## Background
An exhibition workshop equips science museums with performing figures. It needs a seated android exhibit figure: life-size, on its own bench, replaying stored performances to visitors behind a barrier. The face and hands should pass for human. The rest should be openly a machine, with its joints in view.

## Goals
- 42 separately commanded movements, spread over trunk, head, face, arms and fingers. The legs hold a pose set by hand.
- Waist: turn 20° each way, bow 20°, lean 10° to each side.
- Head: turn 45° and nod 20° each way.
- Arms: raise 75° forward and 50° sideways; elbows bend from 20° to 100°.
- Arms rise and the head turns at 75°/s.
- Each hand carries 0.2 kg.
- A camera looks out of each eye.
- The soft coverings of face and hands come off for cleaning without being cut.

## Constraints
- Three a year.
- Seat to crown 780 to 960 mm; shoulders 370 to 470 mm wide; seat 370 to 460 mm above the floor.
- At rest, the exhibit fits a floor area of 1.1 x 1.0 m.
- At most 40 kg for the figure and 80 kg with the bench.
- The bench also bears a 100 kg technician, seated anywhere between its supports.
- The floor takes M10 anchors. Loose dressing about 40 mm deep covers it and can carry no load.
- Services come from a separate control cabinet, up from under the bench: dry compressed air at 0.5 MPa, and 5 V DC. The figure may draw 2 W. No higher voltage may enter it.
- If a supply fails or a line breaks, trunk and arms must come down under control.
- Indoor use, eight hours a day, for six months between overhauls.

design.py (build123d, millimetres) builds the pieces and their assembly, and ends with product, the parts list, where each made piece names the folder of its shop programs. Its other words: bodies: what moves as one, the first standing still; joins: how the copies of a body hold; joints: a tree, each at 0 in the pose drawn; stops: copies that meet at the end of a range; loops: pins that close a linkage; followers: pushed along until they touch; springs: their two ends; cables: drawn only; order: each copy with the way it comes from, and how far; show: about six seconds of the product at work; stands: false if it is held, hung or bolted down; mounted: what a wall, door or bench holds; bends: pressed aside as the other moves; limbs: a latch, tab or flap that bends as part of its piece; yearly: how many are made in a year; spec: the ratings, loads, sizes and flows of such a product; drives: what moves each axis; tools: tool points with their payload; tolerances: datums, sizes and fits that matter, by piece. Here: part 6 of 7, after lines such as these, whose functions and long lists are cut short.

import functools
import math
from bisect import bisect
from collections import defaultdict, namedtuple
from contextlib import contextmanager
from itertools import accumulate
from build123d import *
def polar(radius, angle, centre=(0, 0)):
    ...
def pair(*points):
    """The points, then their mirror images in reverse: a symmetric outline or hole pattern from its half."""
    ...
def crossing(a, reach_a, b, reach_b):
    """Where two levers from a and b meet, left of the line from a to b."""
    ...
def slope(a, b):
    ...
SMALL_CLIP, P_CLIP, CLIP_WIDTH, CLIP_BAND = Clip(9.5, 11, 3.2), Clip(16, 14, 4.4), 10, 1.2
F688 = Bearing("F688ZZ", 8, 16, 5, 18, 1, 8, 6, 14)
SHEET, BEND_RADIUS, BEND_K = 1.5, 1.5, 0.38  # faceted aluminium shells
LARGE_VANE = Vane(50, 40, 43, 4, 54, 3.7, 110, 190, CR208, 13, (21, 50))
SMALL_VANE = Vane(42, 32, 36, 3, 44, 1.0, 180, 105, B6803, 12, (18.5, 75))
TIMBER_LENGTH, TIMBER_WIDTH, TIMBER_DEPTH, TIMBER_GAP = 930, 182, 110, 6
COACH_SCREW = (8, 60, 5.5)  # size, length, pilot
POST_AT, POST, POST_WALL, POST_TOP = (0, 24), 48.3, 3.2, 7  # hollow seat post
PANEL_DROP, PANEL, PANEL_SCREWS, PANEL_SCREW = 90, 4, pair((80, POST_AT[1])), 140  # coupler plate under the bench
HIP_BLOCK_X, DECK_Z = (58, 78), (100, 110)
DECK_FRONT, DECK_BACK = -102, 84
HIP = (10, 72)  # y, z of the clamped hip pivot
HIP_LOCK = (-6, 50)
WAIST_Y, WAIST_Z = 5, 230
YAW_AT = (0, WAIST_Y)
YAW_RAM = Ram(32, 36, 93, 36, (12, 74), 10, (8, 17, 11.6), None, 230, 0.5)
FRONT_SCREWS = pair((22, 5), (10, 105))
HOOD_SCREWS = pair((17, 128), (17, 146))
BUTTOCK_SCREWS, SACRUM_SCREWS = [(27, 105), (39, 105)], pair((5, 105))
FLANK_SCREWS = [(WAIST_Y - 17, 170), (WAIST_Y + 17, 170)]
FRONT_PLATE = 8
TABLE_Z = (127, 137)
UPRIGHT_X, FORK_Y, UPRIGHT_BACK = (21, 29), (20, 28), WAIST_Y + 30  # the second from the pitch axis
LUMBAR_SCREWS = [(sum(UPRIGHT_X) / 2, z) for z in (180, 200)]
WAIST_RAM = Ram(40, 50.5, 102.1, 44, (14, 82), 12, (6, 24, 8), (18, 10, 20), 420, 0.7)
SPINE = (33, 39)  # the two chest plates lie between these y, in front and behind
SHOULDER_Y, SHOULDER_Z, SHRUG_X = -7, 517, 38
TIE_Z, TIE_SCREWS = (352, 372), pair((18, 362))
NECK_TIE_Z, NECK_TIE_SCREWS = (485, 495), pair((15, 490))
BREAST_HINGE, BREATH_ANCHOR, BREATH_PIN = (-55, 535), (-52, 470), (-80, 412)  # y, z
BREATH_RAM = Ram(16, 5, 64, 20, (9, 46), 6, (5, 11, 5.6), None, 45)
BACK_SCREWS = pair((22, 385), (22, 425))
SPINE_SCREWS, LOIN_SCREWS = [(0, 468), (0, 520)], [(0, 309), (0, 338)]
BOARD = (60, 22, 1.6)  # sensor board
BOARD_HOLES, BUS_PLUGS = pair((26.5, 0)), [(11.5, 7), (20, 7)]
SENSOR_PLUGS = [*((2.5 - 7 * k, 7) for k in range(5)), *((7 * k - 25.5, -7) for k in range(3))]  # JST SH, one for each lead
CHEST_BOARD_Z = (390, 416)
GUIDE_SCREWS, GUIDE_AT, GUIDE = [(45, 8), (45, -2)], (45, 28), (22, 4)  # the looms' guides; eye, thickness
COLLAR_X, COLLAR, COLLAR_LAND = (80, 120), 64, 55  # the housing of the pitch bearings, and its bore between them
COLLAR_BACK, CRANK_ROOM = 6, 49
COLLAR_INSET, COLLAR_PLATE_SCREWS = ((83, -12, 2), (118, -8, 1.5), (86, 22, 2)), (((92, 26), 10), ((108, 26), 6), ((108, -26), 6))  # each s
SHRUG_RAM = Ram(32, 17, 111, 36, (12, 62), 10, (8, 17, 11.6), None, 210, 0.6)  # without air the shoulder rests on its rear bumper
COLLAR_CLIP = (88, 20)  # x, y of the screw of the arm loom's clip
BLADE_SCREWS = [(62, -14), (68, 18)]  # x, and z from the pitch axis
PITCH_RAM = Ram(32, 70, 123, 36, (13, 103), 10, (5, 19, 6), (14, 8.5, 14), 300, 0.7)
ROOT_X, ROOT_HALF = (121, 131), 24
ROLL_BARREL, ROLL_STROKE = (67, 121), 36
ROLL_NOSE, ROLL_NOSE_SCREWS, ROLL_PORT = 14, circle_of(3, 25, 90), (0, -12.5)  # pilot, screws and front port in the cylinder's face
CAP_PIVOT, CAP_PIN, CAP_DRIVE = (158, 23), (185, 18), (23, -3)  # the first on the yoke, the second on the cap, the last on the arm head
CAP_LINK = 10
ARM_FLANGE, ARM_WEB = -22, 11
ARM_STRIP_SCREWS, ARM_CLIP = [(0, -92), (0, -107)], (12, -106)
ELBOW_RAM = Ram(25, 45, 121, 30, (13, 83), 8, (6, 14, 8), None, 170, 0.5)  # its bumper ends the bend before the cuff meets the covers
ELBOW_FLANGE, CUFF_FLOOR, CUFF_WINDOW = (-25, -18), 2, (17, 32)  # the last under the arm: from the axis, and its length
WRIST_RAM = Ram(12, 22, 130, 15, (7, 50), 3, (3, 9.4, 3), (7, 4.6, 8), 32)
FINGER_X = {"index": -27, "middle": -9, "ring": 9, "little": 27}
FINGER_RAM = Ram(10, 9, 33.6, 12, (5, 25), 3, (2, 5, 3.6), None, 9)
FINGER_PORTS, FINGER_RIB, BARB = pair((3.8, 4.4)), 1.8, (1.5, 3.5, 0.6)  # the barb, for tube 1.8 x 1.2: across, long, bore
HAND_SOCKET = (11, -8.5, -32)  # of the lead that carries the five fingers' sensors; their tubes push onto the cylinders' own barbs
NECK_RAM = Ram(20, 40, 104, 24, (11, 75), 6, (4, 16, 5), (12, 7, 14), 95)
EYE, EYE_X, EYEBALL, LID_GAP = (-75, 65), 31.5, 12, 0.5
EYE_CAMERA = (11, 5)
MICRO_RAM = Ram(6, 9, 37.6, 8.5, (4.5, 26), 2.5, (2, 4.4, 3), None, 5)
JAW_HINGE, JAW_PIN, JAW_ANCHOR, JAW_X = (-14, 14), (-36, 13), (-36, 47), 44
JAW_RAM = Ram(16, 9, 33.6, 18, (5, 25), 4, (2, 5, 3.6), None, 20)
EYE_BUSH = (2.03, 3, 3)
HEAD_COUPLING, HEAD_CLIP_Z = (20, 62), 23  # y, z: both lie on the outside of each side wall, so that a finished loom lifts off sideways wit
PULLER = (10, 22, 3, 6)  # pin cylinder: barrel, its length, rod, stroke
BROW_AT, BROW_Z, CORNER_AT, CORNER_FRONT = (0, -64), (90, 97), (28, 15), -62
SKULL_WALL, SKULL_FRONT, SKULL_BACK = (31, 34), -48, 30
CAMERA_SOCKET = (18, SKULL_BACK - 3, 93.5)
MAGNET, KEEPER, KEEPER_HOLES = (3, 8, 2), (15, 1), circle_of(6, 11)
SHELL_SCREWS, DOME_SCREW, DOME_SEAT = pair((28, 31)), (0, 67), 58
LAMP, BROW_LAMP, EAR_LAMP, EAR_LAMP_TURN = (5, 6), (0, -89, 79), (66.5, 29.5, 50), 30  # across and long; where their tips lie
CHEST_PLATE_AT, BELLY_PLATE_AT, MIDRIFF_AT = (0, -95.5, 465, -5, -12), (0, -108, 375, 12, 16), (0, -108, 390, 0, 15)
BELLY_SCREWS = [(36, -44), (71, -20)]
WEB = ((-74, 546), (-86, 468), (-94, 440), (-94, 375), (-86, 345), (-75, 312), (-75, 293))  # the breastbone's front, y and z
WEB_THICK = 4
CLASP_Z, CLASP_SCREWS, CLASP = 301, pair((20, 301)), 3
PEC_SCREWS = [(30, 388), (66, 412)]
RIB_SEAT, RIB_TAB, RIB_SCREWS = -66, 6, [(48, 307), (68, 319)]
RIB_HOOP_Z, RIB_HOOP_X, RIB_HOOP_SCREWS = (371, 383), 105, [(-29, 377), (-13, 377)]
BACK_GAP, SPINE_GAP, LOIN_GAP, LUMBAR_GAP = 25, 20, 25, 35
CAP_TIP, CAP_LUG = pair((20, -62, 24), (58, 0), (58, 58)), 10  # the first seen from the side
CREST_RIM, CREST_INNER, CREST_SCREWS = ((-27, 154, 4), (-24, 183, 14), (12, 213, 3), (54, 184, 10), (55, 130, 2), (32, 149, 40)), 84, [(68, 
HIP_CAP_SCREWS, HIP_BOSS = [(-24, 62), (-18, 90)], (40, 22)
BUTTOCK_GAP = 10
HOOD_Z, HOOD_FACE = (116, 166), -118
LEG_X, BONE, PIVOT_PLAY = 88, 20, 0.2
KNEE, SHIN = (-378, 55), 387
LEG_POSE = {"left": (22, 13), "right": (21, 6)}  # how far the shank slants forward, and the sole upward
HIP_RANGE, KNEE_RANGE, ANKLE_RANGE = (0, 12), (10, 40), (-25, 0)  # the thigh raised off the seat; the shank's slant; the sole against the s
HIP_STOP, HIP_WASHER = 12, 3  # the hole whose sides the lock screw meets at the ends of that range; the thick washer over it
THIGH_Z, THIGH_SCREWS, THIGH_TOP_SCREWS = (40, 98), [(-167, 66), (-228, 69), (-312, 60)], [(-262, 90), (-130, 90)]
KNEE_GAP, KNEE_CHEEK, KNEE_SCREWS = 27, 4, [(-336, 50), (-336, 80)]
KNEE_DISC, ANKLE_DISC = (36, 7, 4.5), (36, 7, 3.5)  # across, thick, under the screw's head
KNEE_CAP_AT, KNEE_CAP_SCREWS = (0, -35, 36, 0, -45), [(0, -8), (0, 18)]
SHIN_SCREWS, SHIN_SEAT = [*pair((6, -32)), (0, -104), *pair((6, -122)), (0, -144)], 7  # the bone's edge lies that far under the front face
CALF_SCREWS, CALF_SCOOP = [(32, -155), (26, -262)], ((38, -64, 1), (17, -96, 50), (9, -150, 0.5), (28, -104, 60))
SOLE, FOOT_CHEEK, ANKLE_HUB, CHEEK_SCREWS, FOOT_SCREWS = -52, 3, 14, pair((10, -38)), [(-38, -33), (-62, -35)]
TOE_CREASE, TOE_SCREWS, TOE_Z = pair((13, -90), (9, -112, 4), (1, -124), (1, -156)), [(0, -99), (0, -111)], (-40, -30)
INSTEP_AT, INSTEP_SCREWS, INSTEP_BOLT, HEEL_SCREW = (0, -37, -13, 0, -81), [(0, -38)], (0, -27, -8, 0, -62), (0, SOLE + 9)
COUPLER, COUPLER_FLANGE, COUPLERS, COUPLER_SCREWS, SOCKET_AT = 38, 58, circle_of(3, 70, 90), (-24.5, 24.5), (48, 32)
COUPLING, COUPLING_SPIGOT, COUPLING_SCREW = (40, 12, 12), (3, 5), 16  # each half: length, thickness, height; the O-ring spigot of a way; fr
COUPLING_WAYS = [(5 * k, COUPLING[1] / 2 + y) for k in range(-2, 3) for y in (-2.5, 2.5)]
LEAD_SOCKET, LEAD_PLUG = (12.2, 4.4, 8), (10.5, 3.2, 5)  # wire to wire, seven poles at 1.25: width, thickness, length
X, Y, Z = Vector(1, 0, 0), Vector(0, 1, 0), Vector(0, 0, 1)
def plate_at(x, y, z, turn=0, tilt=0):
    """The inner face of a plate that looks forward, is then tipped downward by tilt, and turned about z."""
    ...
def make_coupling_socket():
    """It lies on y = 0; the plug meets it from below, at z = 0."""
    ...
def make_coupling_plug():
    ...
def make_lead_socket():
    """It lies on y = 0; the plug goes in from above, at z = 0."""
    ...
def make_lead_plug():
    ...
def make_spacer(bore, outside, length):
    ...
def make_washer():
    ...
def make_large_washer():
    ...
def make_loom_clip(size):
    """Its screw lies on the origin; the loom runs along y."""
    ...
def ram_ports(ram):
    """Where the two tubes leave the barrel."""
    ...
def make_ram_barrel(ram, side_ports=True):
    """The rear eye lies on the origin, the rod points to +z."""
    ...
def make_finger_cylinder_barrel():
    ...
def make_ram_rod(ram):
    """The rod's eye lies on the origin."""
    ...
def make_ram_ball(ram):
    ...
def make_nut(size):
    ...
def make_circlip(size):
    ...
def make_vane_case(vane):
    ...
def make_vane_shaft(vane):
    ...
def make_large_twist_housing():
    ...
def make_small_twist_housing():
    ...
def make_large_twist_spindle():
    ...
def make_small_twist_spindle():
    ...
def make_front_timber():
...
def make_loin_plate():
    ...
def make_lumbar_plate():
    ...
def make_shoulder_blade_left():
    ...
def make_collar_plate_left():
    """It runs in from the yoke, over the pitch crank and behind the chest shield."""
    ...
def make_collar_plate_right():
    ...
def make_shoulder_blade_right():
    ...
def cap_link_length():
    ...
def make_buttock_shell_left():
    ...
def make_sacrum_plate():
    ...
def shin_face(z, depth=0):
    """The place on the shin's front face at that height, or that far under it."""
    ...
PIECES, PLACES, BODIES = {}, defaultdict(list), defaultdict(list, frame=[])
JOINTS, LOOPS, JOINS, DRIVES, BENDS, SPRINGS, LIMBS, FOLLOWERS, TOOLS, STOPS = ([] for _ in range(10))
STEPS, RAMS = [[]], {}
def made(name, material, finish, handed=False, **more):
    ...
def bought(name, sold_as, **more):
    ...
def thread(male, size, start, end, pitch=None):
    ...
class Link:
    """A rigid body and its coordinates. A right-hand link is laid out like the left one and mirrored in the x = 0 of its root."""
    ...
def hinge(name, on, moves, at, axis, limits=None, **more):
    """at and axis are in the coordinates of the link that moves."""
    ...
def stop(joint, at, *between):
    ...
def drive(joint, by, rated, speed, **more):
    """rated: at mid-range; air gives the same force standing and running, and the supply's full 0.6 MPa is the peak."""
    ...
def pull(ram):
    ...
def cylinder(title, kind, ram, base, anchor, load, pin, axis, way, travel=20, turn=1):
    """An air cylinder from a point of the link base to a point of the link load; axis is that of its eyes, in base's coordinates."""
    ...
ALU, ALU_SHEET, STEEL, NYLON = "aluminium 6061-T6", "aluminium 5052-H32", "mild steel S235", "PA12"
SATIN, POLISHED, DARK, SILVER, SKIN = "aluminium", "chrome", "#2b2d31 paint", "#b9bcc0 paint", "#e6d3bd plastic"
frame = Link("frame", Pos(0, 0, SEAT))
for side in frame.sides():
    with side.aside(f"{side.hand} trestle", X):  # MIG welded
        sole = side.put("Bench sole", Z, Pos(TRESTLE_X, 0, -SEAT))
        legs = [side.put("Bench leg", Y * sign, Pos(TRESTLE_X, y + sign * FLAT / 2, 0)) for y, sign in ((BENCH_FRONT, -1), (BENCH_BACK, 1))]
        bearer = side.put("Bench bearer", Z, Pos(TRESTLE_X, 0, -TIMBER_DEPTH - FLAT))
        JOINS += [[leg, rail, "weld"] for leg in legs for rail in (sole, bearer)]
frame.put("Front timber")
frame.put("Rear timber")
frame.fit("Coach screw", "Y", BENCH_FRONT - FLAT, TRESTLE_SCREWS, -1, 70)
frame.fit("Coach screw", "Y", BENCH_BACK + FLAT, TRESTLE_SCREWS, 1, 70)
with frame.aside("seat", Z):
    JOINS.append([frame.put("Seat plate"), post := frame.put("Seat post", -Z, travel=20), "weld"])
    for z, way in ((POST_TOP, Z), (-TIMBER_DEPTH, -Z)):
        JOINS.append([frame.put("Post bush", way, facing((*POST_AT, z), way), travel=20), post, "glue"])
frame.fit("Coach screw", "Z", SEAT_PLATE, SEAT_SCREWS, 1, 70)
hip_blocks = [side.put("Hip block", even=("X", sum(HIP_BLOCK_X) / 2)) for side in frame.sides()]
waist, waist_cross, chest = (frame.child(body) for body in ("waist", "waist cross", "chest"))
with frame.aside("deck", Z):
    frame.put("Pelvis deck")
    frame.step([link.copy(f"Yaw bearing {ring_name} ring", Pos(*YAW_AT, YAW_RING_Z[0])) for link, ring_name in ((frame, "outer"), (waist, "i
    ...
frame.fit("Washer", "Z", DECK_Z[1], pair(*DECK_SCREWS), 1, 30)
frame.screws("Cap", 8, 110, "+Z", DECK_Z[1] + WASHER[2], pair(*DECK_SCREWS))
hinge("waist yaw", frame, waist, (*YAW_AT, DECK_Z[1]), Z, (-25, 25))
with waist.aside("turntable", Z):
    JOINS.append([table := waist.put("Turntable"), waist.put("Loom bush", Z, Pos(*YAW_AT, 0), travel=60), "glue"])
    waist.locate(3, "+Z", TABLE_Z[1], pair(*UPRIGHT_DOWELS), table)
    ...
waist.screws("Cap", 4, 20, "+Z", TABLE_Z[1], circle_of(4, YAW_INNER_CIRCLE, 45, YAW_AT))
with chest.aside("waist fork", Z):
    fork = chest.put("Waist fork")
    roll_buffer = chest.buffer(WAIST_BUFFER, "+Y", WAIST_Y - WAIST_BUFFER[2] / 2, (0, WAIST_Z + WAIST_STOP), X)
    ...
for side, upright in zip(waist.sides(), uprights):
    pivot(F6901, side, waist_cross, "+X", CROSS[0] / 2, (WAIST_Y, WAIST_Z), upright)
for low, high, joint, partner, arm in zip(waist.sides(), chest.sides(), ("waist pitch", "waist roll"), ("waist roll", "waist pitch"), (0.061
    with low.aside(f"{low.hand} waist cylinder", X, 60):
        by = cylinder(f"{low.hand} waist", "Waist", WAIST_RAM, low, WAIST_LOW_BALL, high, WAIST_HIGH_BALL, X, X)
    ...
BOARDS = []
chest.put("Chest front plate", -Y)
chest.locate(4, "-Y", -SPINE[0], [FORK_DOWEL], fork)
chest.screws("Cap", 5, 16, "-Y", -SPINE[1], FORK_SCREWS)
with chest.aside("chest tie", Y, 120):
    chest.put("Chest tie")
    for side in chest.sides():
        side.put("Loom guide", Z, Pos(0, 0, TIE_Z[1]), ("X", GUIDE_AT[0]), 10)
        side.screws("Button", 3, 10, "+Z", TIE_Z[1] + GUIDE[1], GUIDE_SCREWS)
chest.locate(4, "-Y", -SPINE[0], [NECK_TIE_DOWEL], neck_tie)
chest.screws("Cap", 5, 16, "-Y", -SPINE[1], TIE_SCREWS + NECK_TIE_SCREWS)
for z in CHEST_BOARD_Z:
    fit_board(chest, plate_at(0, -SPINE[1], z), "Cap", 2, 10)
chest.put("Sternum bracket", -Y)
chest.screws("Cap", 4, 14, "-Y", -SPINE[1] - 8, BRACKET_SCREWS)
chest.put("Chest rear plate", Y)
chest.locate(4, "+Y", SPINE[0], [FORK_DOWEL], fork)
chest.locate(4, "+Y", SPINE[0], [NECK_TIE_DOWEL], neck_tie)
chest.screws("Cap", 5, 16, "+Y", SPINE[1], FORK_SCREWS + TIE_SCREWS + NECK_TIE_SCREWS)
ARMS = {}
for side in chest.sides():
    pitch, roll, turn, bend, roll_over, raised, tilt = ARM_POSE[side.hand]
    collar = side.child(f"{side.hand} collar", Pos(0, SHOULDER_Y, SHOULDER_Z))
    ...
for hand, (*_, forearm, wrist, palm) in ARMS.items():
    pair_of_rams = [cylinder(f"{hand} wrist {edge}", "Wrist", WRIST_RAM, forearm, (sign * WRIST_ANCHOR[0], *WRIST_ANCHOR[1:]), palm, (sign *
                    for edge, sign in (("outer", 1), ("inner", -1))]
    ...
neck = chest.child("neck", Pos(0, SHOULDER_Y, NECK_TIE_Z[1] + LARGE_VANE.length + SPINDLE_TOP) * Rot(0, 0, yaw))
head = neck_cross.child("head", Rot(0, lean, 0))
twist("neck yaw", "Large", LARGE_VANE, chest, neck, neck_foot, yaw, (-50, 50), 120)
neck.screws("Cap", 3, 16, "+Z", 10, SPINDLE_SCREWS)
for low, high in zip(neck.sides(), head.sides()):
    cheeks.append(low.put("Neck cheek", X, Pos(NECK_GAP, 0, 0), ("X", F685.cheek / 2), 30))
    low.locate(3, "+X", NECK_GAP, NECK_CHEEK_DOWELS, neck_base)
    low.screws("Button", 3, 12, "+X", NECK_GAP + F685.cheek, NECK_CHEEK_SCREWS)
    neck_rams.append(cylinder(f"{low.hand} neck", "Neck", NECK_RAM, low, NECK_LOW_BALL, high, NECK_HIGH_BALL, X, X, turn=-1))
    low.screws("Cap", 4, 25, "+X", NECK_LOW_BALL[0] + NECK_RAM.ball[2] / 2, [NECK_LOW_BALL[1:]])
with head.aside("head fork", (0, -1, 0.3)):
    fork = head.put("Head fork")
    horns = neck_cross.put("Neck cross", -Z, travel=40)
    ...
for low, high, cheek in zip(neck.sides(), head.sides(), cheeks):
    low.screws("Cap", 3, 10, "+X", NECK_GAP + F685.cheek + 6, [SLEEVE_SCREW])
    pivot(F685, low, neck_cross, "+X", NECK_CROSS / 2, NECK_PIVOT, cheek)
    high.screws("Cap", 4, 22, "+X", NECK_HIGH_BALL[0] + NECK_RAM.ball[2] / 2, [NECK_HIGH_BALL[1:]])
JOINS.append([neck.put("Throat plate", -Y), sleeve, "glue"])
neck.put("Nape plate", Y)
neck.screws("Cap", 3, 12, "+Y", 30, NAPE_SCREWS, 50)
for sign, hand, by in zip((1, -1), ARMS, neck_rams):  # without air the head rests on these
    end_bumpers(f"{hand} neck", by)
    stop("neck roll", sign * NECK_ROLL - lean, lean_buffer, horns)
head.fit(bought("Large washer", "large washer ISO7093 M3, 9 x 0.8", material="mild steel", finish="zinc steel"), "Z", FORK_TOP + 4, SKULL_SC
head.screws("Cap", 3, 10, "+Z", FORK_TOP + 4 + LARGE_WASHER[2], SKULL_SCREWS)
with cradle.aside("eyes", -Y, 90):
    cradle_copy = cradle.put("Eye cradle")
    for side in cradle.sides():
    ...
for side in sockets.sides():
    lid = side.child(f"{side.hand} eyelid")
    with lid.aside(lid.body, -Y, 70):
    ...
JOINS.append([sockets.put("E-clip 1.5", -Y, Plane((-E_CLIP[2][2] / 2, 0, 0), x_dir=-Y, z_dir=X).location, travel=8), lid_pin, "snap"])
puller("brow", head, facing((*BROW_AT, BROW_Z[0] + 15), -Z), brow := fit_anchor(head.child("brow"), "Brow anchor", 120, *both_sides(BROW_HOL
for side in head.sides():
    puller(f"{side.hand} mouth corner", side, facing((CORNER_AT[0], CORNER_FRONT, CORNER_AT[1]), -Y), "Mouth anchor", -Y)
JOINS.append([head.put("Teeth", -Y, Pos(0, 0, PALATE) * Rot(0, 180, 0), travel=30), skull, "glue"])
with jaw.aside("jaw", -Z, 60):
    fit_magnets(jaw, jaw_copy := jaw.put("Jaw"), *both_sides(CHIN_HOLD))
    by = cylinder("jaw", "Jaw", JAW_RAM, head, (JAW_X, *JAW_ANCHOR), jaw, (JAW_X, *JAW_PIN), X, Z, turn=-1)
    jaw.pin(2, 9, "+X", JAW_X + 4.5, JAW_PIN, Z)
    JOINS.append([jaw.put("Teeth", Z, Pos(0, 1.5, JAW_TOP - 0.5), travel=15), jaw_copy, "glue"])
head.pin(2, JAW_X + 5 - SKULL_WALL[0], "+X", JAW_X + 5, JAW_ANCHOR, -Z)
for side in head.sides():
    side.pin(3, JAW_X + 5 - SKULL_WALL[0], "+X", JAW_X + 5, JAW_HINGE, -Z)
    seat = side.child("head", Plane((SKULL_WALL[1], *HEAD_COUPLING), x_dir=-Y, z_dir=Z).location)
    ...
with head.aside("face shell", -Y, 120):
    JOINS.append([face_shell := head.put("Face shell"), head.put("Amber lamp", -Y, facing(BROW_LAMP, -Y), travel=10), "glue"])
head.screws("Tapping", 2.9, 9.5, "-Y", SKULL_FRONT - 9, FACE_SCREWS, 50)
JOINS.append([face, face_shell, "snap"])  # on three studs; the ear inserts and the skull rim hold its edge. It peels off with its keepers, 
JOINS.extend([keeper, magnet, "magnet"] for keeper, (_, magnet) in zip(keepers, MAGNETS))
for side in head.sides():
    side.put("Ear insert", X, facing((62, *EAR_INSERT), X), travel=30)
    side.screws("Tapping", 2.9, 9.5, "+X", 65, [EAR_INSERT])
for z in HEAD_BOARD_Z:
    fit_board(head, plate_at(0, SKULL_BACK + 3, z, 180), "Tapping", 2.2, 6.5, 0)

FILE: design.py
with head.aside("skull shell", Y, 120):
    shell = head.put("Skull shell")
    for side in head.sides():
        JOINS.append([side.put("Temple plate", X, travel=30), shell, "glue"])
        JOINS.append([side.put("Blue lamp", Plane(ear_lamp_place()).z_dir, ear_lamp_place(), travel=10), shell, "glue"])
head.screws("Tapping", 2.9, 9.5, "+Y", SKULL_BACK + 7, SHELL_SCREWS, 50)
JOINS.append([head.put("Skull rim", (0, -1, 0.25)), shell, "glue"])
head.put("Skull dome", Y)
head.screws("Tapping", 2.9, 9.5, "+Y", DOME_SEAT + 3, [DOME_SCREW], 60)

# ---- Breast: it swings forward on each breath ----
made("Breastbone", NYLON, "#2f3642 paint")
for name in ("Upper chest plate", "Belly plate"):
    made(name, ALU_SHEET, SATIN, handed=True)
for name in ("Midriff plate", "Sternum clasp", "Back plate", "Spine plate", "Loin plate", "Lumbar plate", "Sacrum plate"):
    made(name, ALU_SHEET, SATIN)
for name in ("Pectoral", "Rib band", "Flank plate", "Shoulder blade", "Buttock shell", "Hip crest"):
    made(name, NYLON, SILVER, handed=True)
made("Shoulder cap", NYLON, SILVER)
made("Yoke cover", NYLON, SILVER)
made("Sternum plate", NYLON, "#8f9cad paint")
made("Cap link", NYLON, "black plastic")
made("Pelvis front", ALU, "black paint")
made("Pelvis hood", NYLON, DARK)

breast = chest.child("breast")
with breast.aside("breast", -Y, 90):
    breastbone = breast.put("Breastbone")
    JOINS.append([breast.put("Sternum plate", -Y, travel=60), breastbone, "glue"])
    JOINS.append([breast.put("Midriff plate", -Y, midriff_place(), travel=60), breastbone, "glue"])
    for side in breast.sides():
        side.put("Rib band", -Y, travel=150)
        side.screws("Tapping", 2.9, 13, "+Y", RIB_SEAT + RIB_TAB, RIB_SCREWS)
        side.screws("Tapping", 2.9, 13, "-X", RIB_HOOP_X - 6, RIB_HOOP_SCREWS)
        side.plate("Belly plate", BELLY_PLATE_AT, BELLY_SCREWS, 0, 9.5, "Tapping", 2.9)
        side.put("Pectoral", -Y)
        side.screws("Tapping", 2.9, 13, "+Y", WEB[2][0] + WEB_THICK, PEC_SCREWS)
    breast.put("Sternum clasp", -Y, plate_at(0, WEB[-1][0], CLASP_Z))
    breast.screws("Tapping", 2.9, 9.5, "-Y", WEB[-1][0] - CLASP, CLASP_SCREWS)
    by = cylinder("breath", "Breath", BREATH_RAM, chest, (11, *BREATH_ANCHOR), breast, (11, *BREATH_PIN), X, Y, 40)
    breast.dowel(5, 16, "+X", 3, BREATH_PIN, breastbone)
for side in chest.sides():  # with three screws the breast comes off, and bares the boards
    side.shoulder_screw(5, 6, "+X", 8, BREAST_HINGE)
chest.shoulder_screw(5, 6, "+X", 8, BREATH_ANCHOR)
for side, (collar, *_) in zip(breast.sides(), ARMS.values()):
    collar.put("Collar plate", -Y)
    for spot, seat in COLLAR_PLATE_SCREWS:
        collar.screws("Button", 4, 16 if seat > 6 else 14, "-Y", -COLLAR / 2 - seat, [spot])
    JOINS.append([side.plate("Upper chest plate", CHEST_PLATE_AT, ()), breastbone, "glue"])
hinge("breath", chest, breast, (0, *BREAST_HINGE), -X, (0, 4))
drive("breath", by, 0.034 * pull(BREATH_RAM), 10)

# ---- Back, flanks and pelvis ----
chest.plate("Back plate", (0, SPINE[1] + BACK_GAP, 0, 180), BACK_SCREWS, BACK_GAP)
chest.plate("Spine plate", (0, SPINE[1] + SPINE_GAP, 0, 180), SPINE_SCREWS, SPINE_GAP)
chest.plate("Loin plate", (0, SPINE[1] + LOIN_GAP, 0, 180), LOIN_SCREWS, LOIN_GAP)
waist.plate("Lumbar plate", (0, UPRIGHT_BACK + LUMBAR_GAP, 0, 180), pair(*LUMBAR_SCREWS), LUMBAR_GAP)
for side in waist.sides():
    side.put("Flank plate", X, travel=25)
    side.screws("Cap", 3, 12, "+X", UPRIGHT_X[1] + 5, FLANK_SCREWS, 60)
frame.put("Pelvis front", -Y)
frame.screws("Cap", 4, 16, "-Y", DECK_FRONT - FRONT_PLATE, FRONT_SCREWS)
frame.put("Pelvis hood", -Y)
frame.screws("Cap", 4, 12, "-Y", HOOD_FACE + 3, HOOD_SCREWS)
frame.plate("Sacrum plate", (0, DECK_BACK + BUTTOCK_GAP, 0, 180), SACRUM_SCREWS, BUTTOCK_GAP)
for side in frame.sides():
    side.put("Buttock shell", Y)
    side.screws("Button", 3, 20, "+Y", DECK_BACK + 12, BUTTOCK_SCREWS)
    side.put("Hip crest", (1, 0, 0.3), travel=20)
    side.screws("Button", 4, 14, "+Z", DECK_Z[1] + 6, CREST_SCREWS)

# ---- Shoulder blades, and caps that a link lifts with the arm ----
for k, (hand, (collar, yoke, arm, arm_head, *_)) in enumerate(ARMS.items()):
    JOINS.append([yoke.put("Yoke cover", even=("Y", 0), travel=30), f"Yoke root-{k + 1}", "glue"])
    collar.put("Shoulder blade", (0, 1, 0.3))
    collar.screws("Cap", 3, 12, "+Y", COLLAR / 2 + COLLAR_BACK + 6, BLADE_SCREWS, 50)
    low = arm.seen_from(yoke, (CAP_DRIVE[0], 0, CAP_DRIVE[1]))
    low = (low.X, low.Z)
    high = crossing(CAP_PIVOT, math.dist(CAP_PIVOT, CAP_PIN), low, cap_link_length())
    middle = Vector(CAP_PIVOT[0], 0, CAP_PIVOT[1])
    cap = yoke.child(f"{hand} cap", Pos(middle) * Rot(0, slope(CAP_PIVOT, CAP_PIN) - slope(CAP_PIVOT, high), 0) * Pos(-middle))
    link = yoke.child(f"{hand} cap link", Pos(low[0], 0, low[1]) * Rot(0, 90 - slope(low, high), 0))
    with cap.aside(cap.body, X, 80):
        cap.put("Shoulder cap", even=("Y", 0))
        link.dowel(3, CAP_LINK, "+Y", -CAP_LINK / 2, (0, cap_link_length()), link.put("Cap link", (-1, 0, -0.5), even=("Y", 0), travel=40), 14)
    arm.dowel(3, 2 * ARM_WEB, "-Y", ARM_WEB, CAP_DRIVE, arm_head, 60)
    for axis, sign in (("-Y", -1), ("+Y", 1)):
        yoke.shoulder_screw(4, CAP_LUG, axis, sign * (ROOT_HALF + F688.cheek), CAP_PIVOT)
    hinge(cap.body, yoke, cap, middle, -Y)
    hinge(link.body, arm, link, (0, 0, 0), -Y)
    LOOPS.append({"between": [link.body, cap.body], "at": list(yoke.point(high[0], 0, high[1])), "axis": list(yoke.way(Y))})

# ---- Legs ----
for name in ("Thigh bone", "Shin bone", "Knee disc", "Ankle disc"):
    made(name, ALU, SATIN)
made("Foot core", ALU, "black paint")
made("Foot cheek", ALU_SHEET, "black paint")
for name in ("Knee cheek", "Knee guard", "Instep plate"):
    made(name, ALU_SHEET, SATIN)
made("Thigh top", NYLON, POLISHED, handed=True)  # sanded, and sprayed with mirror paint
for name in ("Thigh shell", "Hip cap", "Foot side"):
    made(name, NYLON, SILVER, handed=True)
for name in ("Kneecap", "Shin shell", "Calf shell", "Toe cap", "Heel"):
    made(name, NYLON, SILVER)


def fit_foot(foot):
    """Gives its core and a cheek."""
    core = foot.put("Foot core")
    for side in foot.sides():
        cheek = side.put("Foot cheek", X, Pos(BONE / 2, 0, 0), ("X", FOOT_CHEEK / 2), 30)
        side.screws("Button", 4, 10, "+X", BONE / 2 + FOOT_CHEEK, CHEEK_SCREWS)
        side.put("Foot side", X, travel=40)
        side.screws("Button", 3, 20, "+X", BONE / 2 + 13, FOOT_SCREWS)
    foot.plate("Instep plate", INSTEP_AT, INSTEP_SCREWS, length=10, travel=30)
    foot.child(foot.body, plate_at(*INSTEP_BOLT)).screws("Button", 6, 10, "+Z", 0, [(0, 0)])
    foot.put("Toe cap", -Y, travel=60)
    foot.screws("Button", 3, 10, "-Z", TOE_Z[0] - 2, TOE_SCREWS)
    foot.put("Heel", Y, travel=40)
    foot.screws("Cap", 3, 10, "+Y", 48, [HEEL_SCREW])
    return core, cheek


def fit_shin(shin):
    bone = shin.put("Shin bone")
    shin.put("Shin shell", -Y)
    for z in sorted({z for _, z in SHIN_SCREWS}):
        shin.child(shin.body, plate_at(*shin_face(z))).screws("Button", 3, 16, "+Z", 0, [(x, 0) for x, height in SHIN_SCREWS if height == z])
    shin.put("Calf shell", Y)
    for flank in shin.sides():
        flank.screws("Button", 3, 25, "+X", BONE / 2 + 18, CALF_SCREWS, 45)
    shin.plate("Knee guard", KNEE_CAP_AT, ())
    kneecap = shin.child(shin.body, plate_at(*KNEE_CAP_AT))
    kneecap.put("Kneecap")
    kneecap.screws("Button", 3, 12, "+Z", SHEET + 3, KNEE_CAP_SCREWS)
    return bone


# At a friction of 0.15 the clamps hold 50 N m at the hip, 15 at the knee and 6 at the ankle; the leg's weight asks 13, 3 and 0.2.
for side, hip_block in zip(frame.sides(), hip_blocks):
    hand, (slant, sole) = side.hand, LEG_POSE[side.hand]
    thigh, handed = Link(f"{hand} thigh", frame.root * Pos(side.side * LEG_X, 0, 0)), side.child(f"{hand} thigh", Pos(LEG_X, 0, 0))
    shin = thigh.child(f"{hand} shin", Pos(0, *KNEE) * Rot(-slant, 0, 0))
    foot = shin.child(f"{hand} foot", Pos(0, 0, -SHIN) * Rot(slant - sole, 0, 0))
    with side.aside(f"{hand} leg", -Y, 200):
        shin_bone = fit_shin(shin)
        with foot.aside(foot.body, -Z, 60):
            foot_core, foot_cheek = fit_foot(foot)
        for flank in shin.sides():
            flank.spacers(6.2, 16, ANKLE_HUB, "+X", BONE / 2 + FOOT_CHEEK, [(0, -SHIN)])
            flank.put("Ankle disc", X, plate_at(face := BONE / 2 + FOOT_CHEEK + ANKLE_HUB, 0, -SHIN, 90), travel=20)
            flank.screws("Button", 6, 30, "+X", face + ANKLE_DISC[2], [(0, -SHIN)])
        thigh_bone = thigh.put("Thigh bone", Y)
        for upper, lower in zip(thigh.sides(), shin.sides()):
            upper.spacers(5.2, 10, KNEE_GAP, "+X", BONE / 2, KNEE_SCREWS)
            lower.spacers(8.2, 20, KNEE_GAP, "+X", BONE / 2, [(0, 0)])
            knee_cheek = upper.put("Knee cheek", X, Pos(face := BONE / 2 + KNEE_GAP, 0, 0), ("X", KNEE_CHEEK / 2), 30)
            upper.screws("Button", 5, 40, "+X", face + KNEE_CHEEK, KNEE_SCREWS)
            knee_disc = lower.put("Knee disc", X, plate_at(face + KNEE_CHEEK, 0, 0, 90), travel=20)
            lower.screws("Button", 8, 45, "+X", face + KNEE_CHEEK + KNEE_DISC[2], [(0, 0)])
        handed.put("Thigh top")
        handed.screws("Button", 3, 12, "+X", BONE / 2 + 5, THIGH_TOP_SCREWS)
        handed.put("Thigh shell", -Z)
        for flank in thigh.sides():
            flank.screws("Cap", 3, 35, "+X", BONE / 2 + 28, THIGH_SCREWS, 60)
    side.screws("Cap", 10, 40, "+X", LEG_X + BONE / 2, [HIP])
    side.spacers(6.2, 20, HIP_WASHER, "+X", LEG_X + BONE / 2, [HIP_LOCK])
    (lock,) = side.screws("Cap", 6, 35, "+X", LEG_X + BONE / 2 + HIP_WASHER, [HIP_LOCK])
    handed.put("Hip cap", X, travel=25)
    handed.screws("Cap", 3, 45, "+X", BONE / 2 + 37, HIP_CAP_SCREWS, 48)
    for title, on, moves, at, limits, posed, clamp, meet in ((f"{hand} hip", frame, thigh, (-side.side * BONE / 2, *HIP), HIP_RANGE, 0, (thigh_bone, hip_block), (thigh_bone, lock)),
                                                             (f"{hand} knee", thigh, shin, (0, 0, 0), KNEE_RANGE, slant, (knee_disc, knee_cheek), (shin_bone, thigh_bone)),
                                                             (f"{hand} ankle", shin, foot, (0, 0, 0), ANKLE_RANGE, sole - slant, (foot_cheek, shin_bone), (foot_core, shin_bone))):
        hands_up = {"after": {f"{arm} shoulder pitch": 30 for arm in ARMS}} if on is frame else {}
        hinge(title, on, moves, at, -X, [limit - posed for limit in limits], holds_by=list(clamp), **hands_up)
        for limit in limits:
            stop(title, limit - posed, *meet)

# ---- Services ----
made("Coupler plate", STEEL, "black paint")
bought("Air coupler", "keyed multi-tube air coupler, 32 ways, panel half, 10 bar", material="aluminium", finish="aluminium", grams=85)
bought("Signal socket", "M12 panel socket, 12 poles, A-coded, 30 V 1.5 A", material="brass", finish="nickel", grams=18, threads=[thread(True, 16, (0, 0, 0), (0, 0, 8), 1.5)])
panel = frame.child("frame", Pos(*POST_AT, -TIMBER_DEPTH - PANEL_DROP - PANEL))
frame.spacers(8.2, 14, PANEL_DROP, "-Z", -TIMBER_DEPTH, PANEL_SCREWS)
panel.put("Coupler plate", -Z)
bought("Long coach screw", f"round-head coach screw 8 x {PANEL_SCREW}", material="stainless steel", finish="blackened steel",
       threads=[thread(True, COACH_SCREW[0], (0, 0, -0.4 * PANEL_SCREW), (0, 0, -PANEL_SCREW), -3.6)])
frame.fit("Long coach screw", "Z", -TIMBER_DEPTH - PANEL_DROP - PANEL, PANEL_SCREWS, -1, PANEL_SCREW + 10)
for x, y in COUPLERS:
    panel.put("Air coupler", -Z, Pos(x, y, 0))
    panel.screws("Button", 4, 10, "-Z", -4, [(x, y + reach) for reach in COUPLER_SCREWS], 45)
panel.put("Signal socket", -Z, Pos(*SOCKET_AT, 0), travel=20)

# A loom is a loose bundle of polyurethane tubes and leads, in a braided sleeve, clear on the arms, with tape under each clip; ties and most barbs are left out
CABLES, IN_SKULL = [], {}
LOOM, TUBE, LEAD = "black rubber", "#c9d6df plastic", "#55585e rubber"
SENSOR_LEAD = 1.2  # three cores
POLES = ((1, "red plastic"), (-1, "black plastic"))  # a lamp's two wires, and how far each lies off its middle


def cable(size, finish, *legs):
    """Each leg is a link and the points that the cable passes on it."""
    stations = [(link.body, link.point(*at)) for link, *points in legs for at in points]
    spots = [at for _, at in stations]
    ways = [((after - here).normalized() + (here - before).normalized()).normalized() for before, here, after in zip([spots[0] * 2 - spots[1], *spots], spots, [*spots[1:], spots[-1] * 2 - spots[-2]])]
    CABLES.append({"d": size, "finish": finish, "through": [[body, list(at), list(way)] for (body, at), way in zip(stations, ways)]})


def beside(shift, *legs):
    return [(link, *(Vector(at) + shift for at in points)) for link, *points in legs]


def feed(title, size, *legs, apart=Z):
    """Two tubes to a cylinder's ports, and between them the lead of its potentiometer."""
    barrel, ram = RAMS[title]
    rear, front = ram_ports(ram)
    middle, gap = (rear + front) / 2, apart * (size + SENSOR_LEAD) / 2
    cable(size, TUBE, *beside(-gap, *legs), (barrel, rear + Y * 1.5 * size, rear))
    cable(size, TUBE, *beside(gap, *legs), (barrel, middle + Y * 1.5 * size, front + Y * 1.2 * size - Z * size, front))
    cable(SENSOR_LEAD, LEAD, *legs, (barrel, rear + (Y + Z) * 1.5 * size, rear + Z * 1.5 * size))


def vane_feed(vane, size, link, *legs, apart=Z, bend=((1, -1),)):
    """The same for a vane actuator: link lies on its foot, with x toward its ports; bend is the way to each port, in tube diameters."""
    for rise, thick, finish in ((0.25, size, TUBE), (0.5, SENSOR_LEAD, LEAD), (0.75, size, TUBE)):
        port = Vector(vane.outside / 2, 0, rise * vane.length)
        cable(thick, finish, *beside(apart * 8 * (rise - 0.5), *legs), (link, *(port + Vector(step) * size for step in bend), port))


def finger_feed(title, *legs, lead_from, turn, dip=0):
    """Two tubes to the barbs on a finger cylinder's rear face, and between them the lead. Over their last 8 they turn toward the wrist, on a radius of 6 or more."""
    barrel, face, radius = RAMS[title][0], FINGER_RAM.barrel[0], 8 / math.radians(turn)
    arc = [Vector(*polar(x - radius, dip), -z) for x, z in (polar(radius, turn * share / 3) for share in (3, 2, 1, 0))]
    for spot in FINGER_PORTS:
        cable(1.8, TUBE, *legs, *beside(Vector(*spot, face - BARB[1]), (barrel, *arc)))
    port = Vector(0, FINGER_PORTS[0][1], face)
    cable(SENSOR_LEAD, LEAD, lead_from, *beside(port - Z * BARB[1], (barrel, *arc)), (barrel, port))


def plug(board, x, y):
    inward = -math.copysign(1, y)
    return (board, (x, y + 5 * inward, BOARD[2] + 7), (x, y + inward, BOARD[2] + 6), (x, y, BOARD[2] + 3))


# The trunk loom rises through the seat post and the yaw bearing.
post_foot = (panel, (0, 0, PANEL_DROP + 2))
for size, finish, (x, y) in (*((16, LOOM, spot) for spot in COUPLERS), (6, LEAD, SOCKET_AT)):  # air; supply, bus and cameras
    cable(size, finish, (panel, *((share * x, share * y, z) for share, z in ((1, 8), (1, 14), (0.62, (PANEL_DROP + 14) / 2), (0.24, PANEL_DROP), (0.24, PANEL_DROP + 6)))))
cable(29, LOOM, post_foot, (frame, (*POST_AT, 0), (0, 14, 42), (*YAW_AT, 80)), (waist, (*YAW_AT, TABLE_Z[1] + 4)))

# From there a loom runs up each side, behind the waist joint, slides up to 26 in its guide, and forks 34 above it, in slack bows, to the arm and the neck.
for k, (belly, ribs, throat, skull_side) in enumerate(zip(waist.sides(), chest.sides(), neck.sides(), head.sides())):
    hand = belly.hand
    collar, yoke, arm, _, upper, elbow, forearm, wrist, palm = ARMS[hand]
    chest_board, arm_board, head_board = BOARDS[k], BOARDS[2 + k], BOARDS[4 + k]
    in_chest, in_neck, in_arm, in_forearm = (ribs, (44, 22, 410)), (throat, (29, -4, 50)), (upper, (0, 35, -180)), (forearm, (0, 25, -106))
    in_hand, in_skull = (palm, (10, 9, -16)), (skull_side, (26, 6, 88))
    IN_SKULL[hand] = in_skull
    cable(20, LOOM, (belly, (6, WAIST_Y, TABLE_Z[1] + 4), (10, 12, 158), (10.3, 36, 184), (11, 53, 215)), (ribs, (15, 54, 245), (36, 44, 290), (*GUIDE_AT, TIE_Z[0]), (*GUIDE_AT, TIE_Z[1] + 6)), in_chest)
    under_collar = [(COLLAR_CLIP[0] + x, P_CLIP.reach - COLLAR_CLIP[1], -COLLAR / 2 - CLIP_BAND - P_CLIP.bundle / 2) for x in (-6, 6)]
    behind_arm = [(P_CLIP.reach - ARM_CLIP[0], 19 + CLIP_BAND + P_CLIP.bundle / 2, ARM_CLIP[1] + z) for z in (6, -6)]
    cable(14.5, TUBE, in_chest, (ribs, (39, 8, 437), (48, -3, 459)), (collar, (64, -4, -46), *under_collar))  # 26 lines, which fill half of the clip
    # From clip to clip a free bight of 240 lies behind the roll axis, and nothing branches from it; the shortest way is 186 at the worst corner of the shoulder's range.
    cable(13, TUBE, (collar, *under_collar, (108, -1, -43), (127, 18, -46)), (yoke, (161, 63, -21)), (arm, (18, 63, -10), (19, 44, -56)), (upper, (4, 32, -84), *behind_arm))
    cable(11, TUBE, (upper, *behind_arm, (1, 30, -140)), in_arm)
    # Two flat looms, 12 wide, pass the elbow beside its axis and are tied to the twist actuator, so that nothing slides in the cuff.
    # Under the forearm's cover each lies in a U, which rolls 16 each way as the forearm turns.
    twist_loop = [(*polar(25.5, angle), z) for angle, z in ((52, -78), (30, -82), (5, -82), (-15, -83), (-38, -94), (-15, -105), (10, -106), (35, -106), (60, -106))]
    for sign in (1, -1):
        legs = ((upper, (20, 35, -198), (32, 20, -218), (31, -2, -240)), (elbow, (30, 11, -10), (21, 18, -22), (12.2, 21.1, -42), (12.2, 21.1, -66), *twist_loop[:4]), (forearm, *twist_loop[4:]))
        cable(4, TUBE, in_arm, *((link, *((x * sign, y, z) for x, y, z in points)) for link, *points in legs), in_forearm)
    cable(7, LOOM, in_forearm, (forearm, (18, 14, -128), (19, 6, -160), (10, 15, -185), (13, 9, -210), (14, 8, -234)), in_hand)
    cable(9.5, LOOM, in_chest, (ribs, (24, 18, 432), (24, 14, 460), (48, 14, 481), (62, 12, 503), (59, 8, 529), (45, -1, 546)),
          (throat, (30, -1, 5)), in_neck)  # the bow in the chest pays out the 17 that the neck's yaw takes, and the 14 of nod and lean
    head_clip = Vector(SKULL_WALL[1] + CLIP_BAND + SMALL_CLIP.bundle / 2, HEAD_COUPLING[0], HEAD_CLIP_Z + 6)
    cable(SMALL_CLIP.bundle, LOOM, in_neck, (throat, (28, -13, 81)), (skull_side, (38, 19, 2), head_clip - Z * 12, head_clip))
    for u, v in COUPLING_WAYS[2 * k :]:  # two ways on the right are spare
        low, high = (Vector(SKULL_WALL[1] + v, HEAD_COUPLING[0] - u, HEAD_COUPLING[1] + way * (COUPLING[2] + BARB[1])) for way in (-1, 1))
        cable(1.8, TUBE, (skull_side, head_clip - Y * u / 3, low - Z * 4, low))
        cable(1.8, TUBE, (skull_side, high, high + Z * 3, high + (-3, u / 3 - 3.5, 9)), in_skull)

    feed(f"{hand} waist", 4, (belly, (9, 8, 152), (12, 5, 172), (34, 5, 176), (40, -10, 190)))
    feed(f"{hand} shrug", 4, in_chest, (ribs, (52, 36, 402)))
    feed(f"{hand} pitch", 4, in_chest, (ribs, (46, 4, 420), (52, -8, 408)))
    feed(f"{hand} elbow", 3, (upper, (1, 30, -150)), apart=X)
    feed(f"{hand} neck", 3, in_neck)
    feed(f"{hand} wrist outer", 2, in_forearm, (forearm, (14, 20, -112), (22, 4, -114), (19, -15, -116)))
    feed(f"{hand} wrist inner", 2, in_forearm, (forearm, (-14, 20, -112), (-22, 4, -114), (-19, -15, -116)))
    socket = Vector(HAND_SOCKET) + Y * LEAD_SOCKET[1] / 2
    from_socket = (palm, socket - Z * LEAD_SOCKET[2], socket + (0, 1.5, -11.5), socket + (0, 5, -13), socket + (-1, 11, -11))
    cable(2.5, LEAD, in_hand, (palm, (12, 3, -21), socket + (1, 2, 6), socket + Z * (LEAD_PLUG[2] - 3)))
    for finger, x in FINGER_X.items():
        finger_feed(f"{hand} {finger}", in_hand, (palm, (7 + x / 2, 10.5, x / 8 - 33)), lead_from=(*from_socket, *([(x / 2, 11, -39)] if x < 0 else [])), turn=1.6 * (11 - x))
    finger_feed(f"{hand} thumb", in_hand, (palm, (6, 10.5, -19.5), (-6.5, 11.5, -23)), lead_from=(*from_socket, (5, 10, -33), (-1, 12, -25), (-8, 12, -24)), turn=48, dip=26)
    feed(f"{hand} eye", 1.8, in_skull, (skull_side, (14, -20, 54)), apart=X)
    feed(f"{hand} eyelid", 1.8, in_skull, (skull_side, (11, -20, 62)), apart=X)
    # The roll cylinder's rear port lies on the pitch axis, so its tube only twists, over 120 of free length; the front one has a bow of its own from the collar's clip.
    cable(4, TUBE, in_chest, (ribs, (50, 8, 470)), (collar, (50, 0, -14)), (yoke, (62, 0, 0), (ROLL_BARREL[0], 0, 0)))
    for rise, size, finish in ((-0.6, 4, TUBE), (2.2, SENSOR_LEAD, LEAD)):
        cable(size, finish, *beside(Z * rise, (collar, under_collar[1], (109, -18, -42), (123, -24, -43)), (yoke, (141, 6, -44), (146, 1, -21), (ROOT_X[1] + 3, *ROLL_PORT), (COLLAR_X[1], *ROLL_PORT))))
    # The twist's lines leave the loom under the arm's clip, and climb in a slack turn round the inside of the arm to the ports in front.
    vane_feed(LARGE_VANE, 3, arm.child(arm.body, Pos(0, 0, ARM_FLANGE - LARGE_VANE.length) * Rot(0, 0, -90)), (upper, behind_arm[1], (-3, 33, -128), (-18, 33, -128), (-32, 19, -106), (-37, 2, -86)),
              (arm, (-32, -20, -67)), bend=((5, -5, -3), (4, -1, -0.5)))
    vane_feed(SMALL_VANE, 2, elbow.child(elbow.body, Pos(0, 0, ELBOW_FLANGE[0] - CUFF_FLOOR - SMALL_VANE.length) * Rot(0, 0, 90)), (elbow, (-12.2, 21.1, -42)))
    for port, size, finish in ((-1, 1.8, TUBE), (0, SENSOR_LEAD, LEAD), (1, 1.8, TUBE)):
        cable(size, finish, *beside(X * 1.6 * port, in_skull, (skull_side, (20, -8, 66), (18, -17, 46), (20, -18, 26), (24, -28, 16), (CORNER_AT[0], CORNER_FRONT + PULLER[1], CORNER_AT[1]))))

    for board, leads, *way in ((chest_board, 8 - k, in_chest, (ribs, (37, -20, CHEST_BOARD_Z[k]), (34, -48, CHEST_BOARD_Z[k]))), (arm_board, 8, in_forearm),
                               (head_board, 8 - 2 * k, in_skull, (skull_side, (20, 20, 64), (20, 38, DOME_SCREW[1])))):
        for socket in SENSOR_PLUGS[:leads] + BUS_PLUGS:
            from_neck = board is head_board and socket in (SENSOR_PLUGS[0], *BUS_PLUGS)  # round the outside of the skull frame
            legs = [(skull_side, head_clip, (40, 30, 39), (35, 44, 46), (22, 48, 58))] if from_neck else way
            cable(2.5 if socket in BUS_PLUGS else SENSOR_LEAD, LEAD, *legs, plug(board, *socket))
    for pole, colour in POLES:
        cable(0.8, colour, in_skull, (skull_side, (40, 2, 88 + pole), (52, 12, 76 + pole), (54, 23, 56 + pole)), (skull_side.child("head", ear_lamp_place()), (pole, 0, -LAMP[1] - 5), (pole, 0, -LAMP[1])))
    socket = Vector(CAMERA_SOCKET) - Y * LEAD_SOCKET[1] / 2
    cable(1.5, LEAD, (skull_side, head_clip, (48, 20, 46), (49, 20, 80), (38, 18, 92), (28, 21, 93), socket + X * (LEAD_PLUG[2] - 3)))
    cable(1.5, LEAD, (skull_side, socket - X * LEAD_SOCKET[2], (5, 17, 91), (18, -14, 74), (27, -48, 68), *((EYE_X, EYE[0] + y, EYE[1] + 3.5) for y in (EYEBALL, EYE_CAMERA[1] - EYEBALL))))
feed("waist yaw", 4, (frame, (-4, 18, 24), (-10, -14, 50)), apart=X)
feed("breath", 3, (chest, (44, 22, 400), (37, -20, 430), (35, -52, 445), (24, -74, 452)))
vane_feed(LARGE_VANE, 3, chest.child("chest", Pos(0, SHOULDER_Y, NECK_TIE_Z[1]) * Rot(0, 0, 80)), (chest, (44, 22, 410), (42, 20, 440), (40, 21, 468), (33, 15, 492), (24, 16, 499), (15, 20, 503)), apart=Y)
feed("eye pitch", 1.8, IN_SKULL["left"], (head, (3, -20, 60)), apart=X)
feed("jaw", 1.8, IN_SKULL["left"], (head, (26, -6, 76), (37, -11, 65), (JAW_X, -18, 51)))
for port, size, finish in ((-1, 1.8, TUBE), (0, SENSOR_LEAD, LEAD), (1, 1.8, TUBE)):
    cable(size, finish, *beside(X * 1.6 * port, IN_SKULL["right"], (head, (-14, -10, 100), (-3, -44, 134), (0, -61, 134), (*BROW_AT, BROW_Z[0] + 15 + PULLER[1]))))
for pole, colour in POLES:
    cable(0.8, colour, IN_SKULL["left"], (head, (8 + pole, -4, 84), *((pole, y, 82) for y in (-16, -28, -46, -74)), (pole, BROW_LAMP[1] + LAMP[1], BROW_LAMP[2] + 1)))


def copies(piece, part):
    return [place * part for place in PLACES[piece]]


if __name__ == "__main__":
    assembly = Compound(children=[
        *copies("Large twist housing", make_large_twist_housing()),  # Large twist housing
        *copies("Small twist housing", make_small_twist_housing()),  # Small twist housing
        *copies("Large twist spindle", make_large_twist_spindle()),  # Large twist spindle
        *copies("Small twist spindle", make_small_twist_spindle()),  # Small twist spindle
        *copies("Circlip 17", make_circlip(17)),  # Circlip 17
        *copies("Circlip 20", make_circlip(20)),  # Circlip 20
        *copies("Front timber", make_front_timber()),  # Front timber
        *copies("Rear timber", make_rear_timber()),  # Rear timber
        *copies("Bench leg", make_bench_leg()),  # Bench leg
        *copies("Bench bearer", make_bench_bearer()),  # Bench bearer
        *copies("Bench sole", make_bench_sole()),  # Bench sole
        *copies("Coach screw", make_coach_screw(COACH_SCREW[1])),  # Coach screw
        *copies("Long coach screw", make_coach_screw(PANEL_SCREW)),  # Long coach screw
        *copies("Seat plate", make_seat_plate()),  # Seat plate
        *copies("Seat post", make_seat_post()),  # Seat post
        *copies("Hip block", make_hip_block()),  # Hip block
        *copies("Pelvis deck", make_pelvis_deck()),  # Pelvis deck
        *copies("Yaw crank", make_yaw_crank()),  # Yaw crank
        *copies("Turntable", make_turntable()),  # Turntable
        *copies("Waist upright", make_waist_upright()),  # Waist upright
        *copies("Yaw post", make_yaw_post()),  # Yaw post
        *copies("Waist lug", make_waist_lug()),  # Waist lug
        *copies("Waist fork", make_waist_fork()),  # Waist fork
        *copies("Waist cross", make_waist_cross()),  # Waist cross
        *copies("Post bush", make_post_bush()),  # Post bush
        *copies("Loom bush", make_loom_bush()),  # Loom bush
        *copies("Washer", make_washer()),  # Washer
        *copies("Yaw bearing outer ring", make_yaw_outer_ring()),  # Yaw bearing outer ring
        *copies("Yaw bearing inner ring", make_yaw_inner_ring()),  # Yaw bearing inner ring

        *copies("Yaw cylinder barrel", make_ram_barrel(YAW_RAM)),  # Yaw cylinder barrel
        *copies("Yaw cylinder rod", make_ram_rod(YAW_RAM)),  # Yaw cylinder rod
        *copies("Rod boot", make_rod_boot()),  # Rod boot
        *copies("Waist cylinder barrel", make_ram_barrel(WAIST_RAM)),  # Waist cylinder barrel
        *copies("Waist cylinder rod", make_ram_rod(WAIST_RAM)),  # Waist cylinder rod
        *copies("Waist cylinder ball", make_ram_ball(WAIST_RAM)),  # Waist cylinder ball
        *copies("Sensor board", make_sensor_board()),  # Sensor board
        *copies("Chest front plate", make_chest_front_plate()),  # Chest front plate
        *copies("Chest rear plate", make_chest_rear_plate()),  # Chest rear plate
        *copies("Chest tie", make_chest_tie()),  # Chest tie
        *copies("Neck tie", make_neck_tie()),  # Neck tie
        *copies("Sternum bracket", make_sternum_bracket()),  # Sternum bracket
        *copies("Loom guide", make_loom_guide()),  # Loom guide
        *copies("Collar housing", make_collar_housing()),  # Collar housing
        *copies("Collar plate left", make_collar_plate_left()),  # Collar plate left
        *copies("Collar plate right", make_collar_plate_right()),  # Collar plate right
        *copies("Collar back", make_collar_back()),  # Collar back
        *copies("Pitch crank", make_pitch_crank()),  # Pitch crank
        *copies("Arm block", make_arm_block()),  # Arm block
        *copies("Arm plate", make_arm_plate()),  # Arm plate
        *copies("Elbow cuff", make_elbow_cuff()),  # Elbow cuff
        *copies("Forearm flange", make_forearm_flange()),  # Forearm flange
        *copies("Forearm bone", make_forearm_bone()),  # Forearm bone
        *copies("Shoulder quill", make_shoulder_quill()),  # Shoulder quill
        *copies("Yoke root", make_yoke_root()),  # Yoke root
        *copies("Yoke plate", make_yoke_plate()),  # Yoke plate
        *copies("Arm head", make_arm_head()),  # Arm head
        *copies("Elbow block", make_elbow_block()),  # Elbow block
        *copies("Wrist cross", make_wrist_cross()),  # Wrist cross
        *copies("Arm shell", make_arm_shell()),  # Arm shell
        *copies("Arm strip", make_arm_strip()),  # Arm strip
        *copies("Elbow cover left", make_elbow_cover_left()),  # Elbow cover left
        *copies("Elbow cover right", make_elbow_cover_right()),  # Elbow cover right
        *copies("Shrug axle", make_shrug_axle()),  # Shrug axle
        *copies("Nut M3", make_nut(3)),  # Nut M3
        *copies("Nut M6", make_nut(6)),  # Nut M6
        *copies("Loom clip", make_loom_clip(P_CLIP)),  # Loom clip
        *copies("Small loom clip", make_loom_clip(SMALL_CLIP)),  # Small loom clip
        *copies("Roll cylinder barrel", make_roll_cylinder_barrel()),  # Roll cylinder barrel
        *copies("Roll cylinder rod", make_roll_cylinder_rod()),  # Roll cylinder rod
        *copies("Shrug cylinder barrel", make_ram_barrel(SHRUG_RAM)),  # Shrug cylinder barrel
        *copies("Shrug cylinder rod", make_ram_rod(SHRUG_RAM)),  # Shrug cylinder rod
        *copies("Pitch cylinder barrel", make_ram_barrel(PITCH_RAM)),  # Pitch cylinder barrel
        *copies("Pitch cylinder rod", make_ram_rod(PITCH_RAM)),  # Pitch cylinder rod
        *copies("Pitch cylinder ball", make_ram_ball(PITCH_RAM)),  # Pitch cylinder ball
        *copies("Large vane case", make_vane_case(LARGE_VANE)),  # Large vane case
        *copies("Large vane shaft", make_vane_shaft(LARGE_VANE)),  # Large vane shaft
        *copies("Elbow cylinder barrel", make_ram_barrel(ELBOW_RAM)),  # Elbow cylinder barrel
        *copies("Elbow cylinder rod", make_ram_rod(ELBOW_RAM)),  # Elbow cylinder rod
        *copies("Small vane case", make_vane_case(SMALL_VANE)),  # Small vane case
        *copies("Small vane shaft", make_vane_shaft(SMALL_VANE)),  # Small vane shaft
        *copies("Long finger bone", make_long_finger_bone()),  # Long finger bone
        *copies("Short finger bone", make_short_finger_bone()),  # Short finger bone
        *copies("Thumb bone", make_thumb_bone()),  # Thumb bone
        *copies("Finger root bone", make_finger_root_bone()),  # Finger root bone
        *copies("Finger link", make_finger_link()),  # Finger link
        *copies("Coupling socket", make_coupling_socket()),  # Coupling socket
        *copies("Coupling plug", make_coupling_plug()),  # Coupling plug
        *copies("Lead socket", make_lead_socket()),  # Lead socket
        *copies("Lead plug", make_lead_plug()),  # Lead plug
        *copies("Palm left", make_palm_left()),  # Palm left
        *copies("Palm right", make_palm_right()),  # Palm right
        *copies("Hand skin left", make_hand_skin_left()),  # Hand skin left
        *copies("Hand skin right", make_hand_skin_right()),  # Hand skin right
        *copies("Forearm cover", make_forearm_cover()),  # Forearm cover
        *copies("Wrist ring", make_wrist_ring()),  # Wrist ring
        *copies("Wrist cylinder barrel", make_ram_barrel(WRIST_RAM)),  # Wrist cylinder barrel
        *copies("Wrist cylinder rod", make_ram_rod(WRIST_RAM)),  # Wrist cylinder rod
        *copies("Wrist cylinder ball", make_ram_ball(WRIST_RAM)),  # Wrist cylinder ball
        *copies("Finger cylinder barrel", make_finger_cylinder_barrel()),  # Finger cylinder barrel
        *copies("Finger cylinder rod", make_ram_rod(FINGER_RAM)),  # Finger cylinder rod
        *copies("Neck base", make_neck_base()),  # Neck base
        *copies("Neck cheek", make_neck_cheek()),  # Neck cheek
        *copies("Head fork", make_head_fork()),  # Head fork
        *copies("Neck cross", make_neck_cross()),  # Neck cross
        *copies("Neck sleeve", make_neck_sleeve()),  # Neck sleeve
        *copies("Throat plate", make_throat_plate()),  # Throat plate
        *copies("Nape plate", make_nape_plate()),  # Nape plate
        *copies("Neck cylinder barrel", make_ram_barrel(NECK_RAM)),  # Neck cylinder barrel
        *copies("Neck cylinder rod", make_ram_rod(NECK_RAM)),  # Neck cylinder rod
        *copies("Neck cylinder ball", make_ram_ball(NECK_RAM)),  # Neck cylinder ball
        *copies("Skull frame", make_skull_frame()),  # Skull frame
        *copies("Eye cradle", make_eye_cradle()),  # Eye cradle
        *copies("Jaw", make_jaw()),  # Jaw
        *copies("Brow anchor", make_brow_anchor()),  # Brow anchor
        *copies("Face shell", make_face_shell()),  # Face shell
        *copies("Mouth anchor left", make_mouth_anchor_left()),  # Mouth anchor left
        *copies("Mouth anchor right", make_mouth_anchor_right()),  # Mouth anchor right
        *copies("Eyeball", make_eyeball()),  # Eyeball
        *copies("Eyelid left", make_eyelid_left()),  # Eyelid left
        *copies("Eyelid right", make_eyelid_right()),  # Eyelid right
        *copies("Face skin", make_face_skin()),  # Face skin
        *copies("Skin keeper", make_skin_keeper()),  # Skin keeper
        *copies("Ring magnet", make_spacer(*MAGNET)),  # Ring magnet
        *copies("Skull shell", make_skull_shell()),  # Skull shell
        *copies("Temple plate left", make_temple_plate_left()),  # Temple plate left
        *copies("Temple plate right", make_temple_plate_right()),  # Temple plate right
        *copies("Blue lamp", make_lamp()),  # Blue lamp
        *copies("Amber lamp", make_lamp()),  # Amber lamp
        *copies("Skull dome", make_skull_dome()),  # Skull dome
        *copies("Ear insert", make_ear_insert()),  # Ear insert
        *copies("Eye camera", make_eye_camera()),  # Eye camera
        *copies("Teeth", make_teeth()),  # Teeth
        *copies("Skull rim", make_skull_rim()),  # Skull rim
        *copies("Lid pin", make_lid_pin()),  # Lid pin
        *copies("Eye bush", make_spacer(*EYE_BUSH)),  # Eye bush
        *copies("Jaw cylinder barrel", make_ram_barrel(JAW_RAM)),  # Jaw cylinder barrel
        *copies("Jaw cylinder rod", make_ram_rod(JAW_RAM)),  # Jaw cylinder rod
        *copies("Pin cylinder barrel", make_pin_cylinder_barrel()),  # Pin cylinder barrel
        *copies("Pin cylinder rod", make_pin_cylinder_rod()),  # Pin cylinder rod
        *copies("Large washer", make_large_washer()),  # Large washer
        *copies("Micro cylinder barrel", make_ram_barrel(MICRO_RAM)),  # Micro cylinder barrel
        *copies("Micro cylinder rod", make_ram_rod(MICRO_RAM)),  # Micro cylinder rod
        *copies("Breastbone", make_breastbone()),  # Breastbone
        *copies("Upper chest plate left", make_upper_chest_plate_left()),  # Upper chest plate left
        *copies("Upper chest plate right", make_upper_chest_plate_right()),  # Upper chest plate right
        *copies("Belly plate left", make_belly_plate_left()),  # Belly plate left
        *copies("Belly plate right", make_belly_plate_right()),  # Belly plate right
        *copies("Midriff plate", make_midriff_plate()),  # Midriff plate
        *copies("Sternum clasp", make_sternum_clasp()),  # Sternum clasp
        *copies("Back plate", make_back_plate()),  # Back plate
        *copies("Spine plate", make_spine_plate()),  # Spine plate
        *copies("Loin plate", make_loin_plate()),  # Loin plate
        *copies("Lumbar plate", make_lumbar_plate()),  # Lumbar plate
        *copies("Sacrum plate", make_sacrum_plate()),  # Sacrum plate
        *copies("Pectoral left", make_pectoral_left()),  # Pectoral left
        *copies("Pectoral right", make_pectoral_right()),  # Pectoral right
        *copies("Rib band left", make_rib_band_left()),  # Rib band left
        *copies("Rib band right", make_rib_band_right()),  # Rib band right
        *copies("Flank plate left", make_flank_plate_left()),  # Flank plate left
        *copies("Flank plate right", make_flank_plate_right()),  # Flank plate right
        *copies("Shoulder blade left", make_shoulder_blade_left()),  # Shoulder blade left
        *copies("Shoulder blade right", make_shoulder_blade_right()),  # Shoulder blade right
        *copies("Buttock shell left", make_buttock_shell_left()),  # Buttock shell left
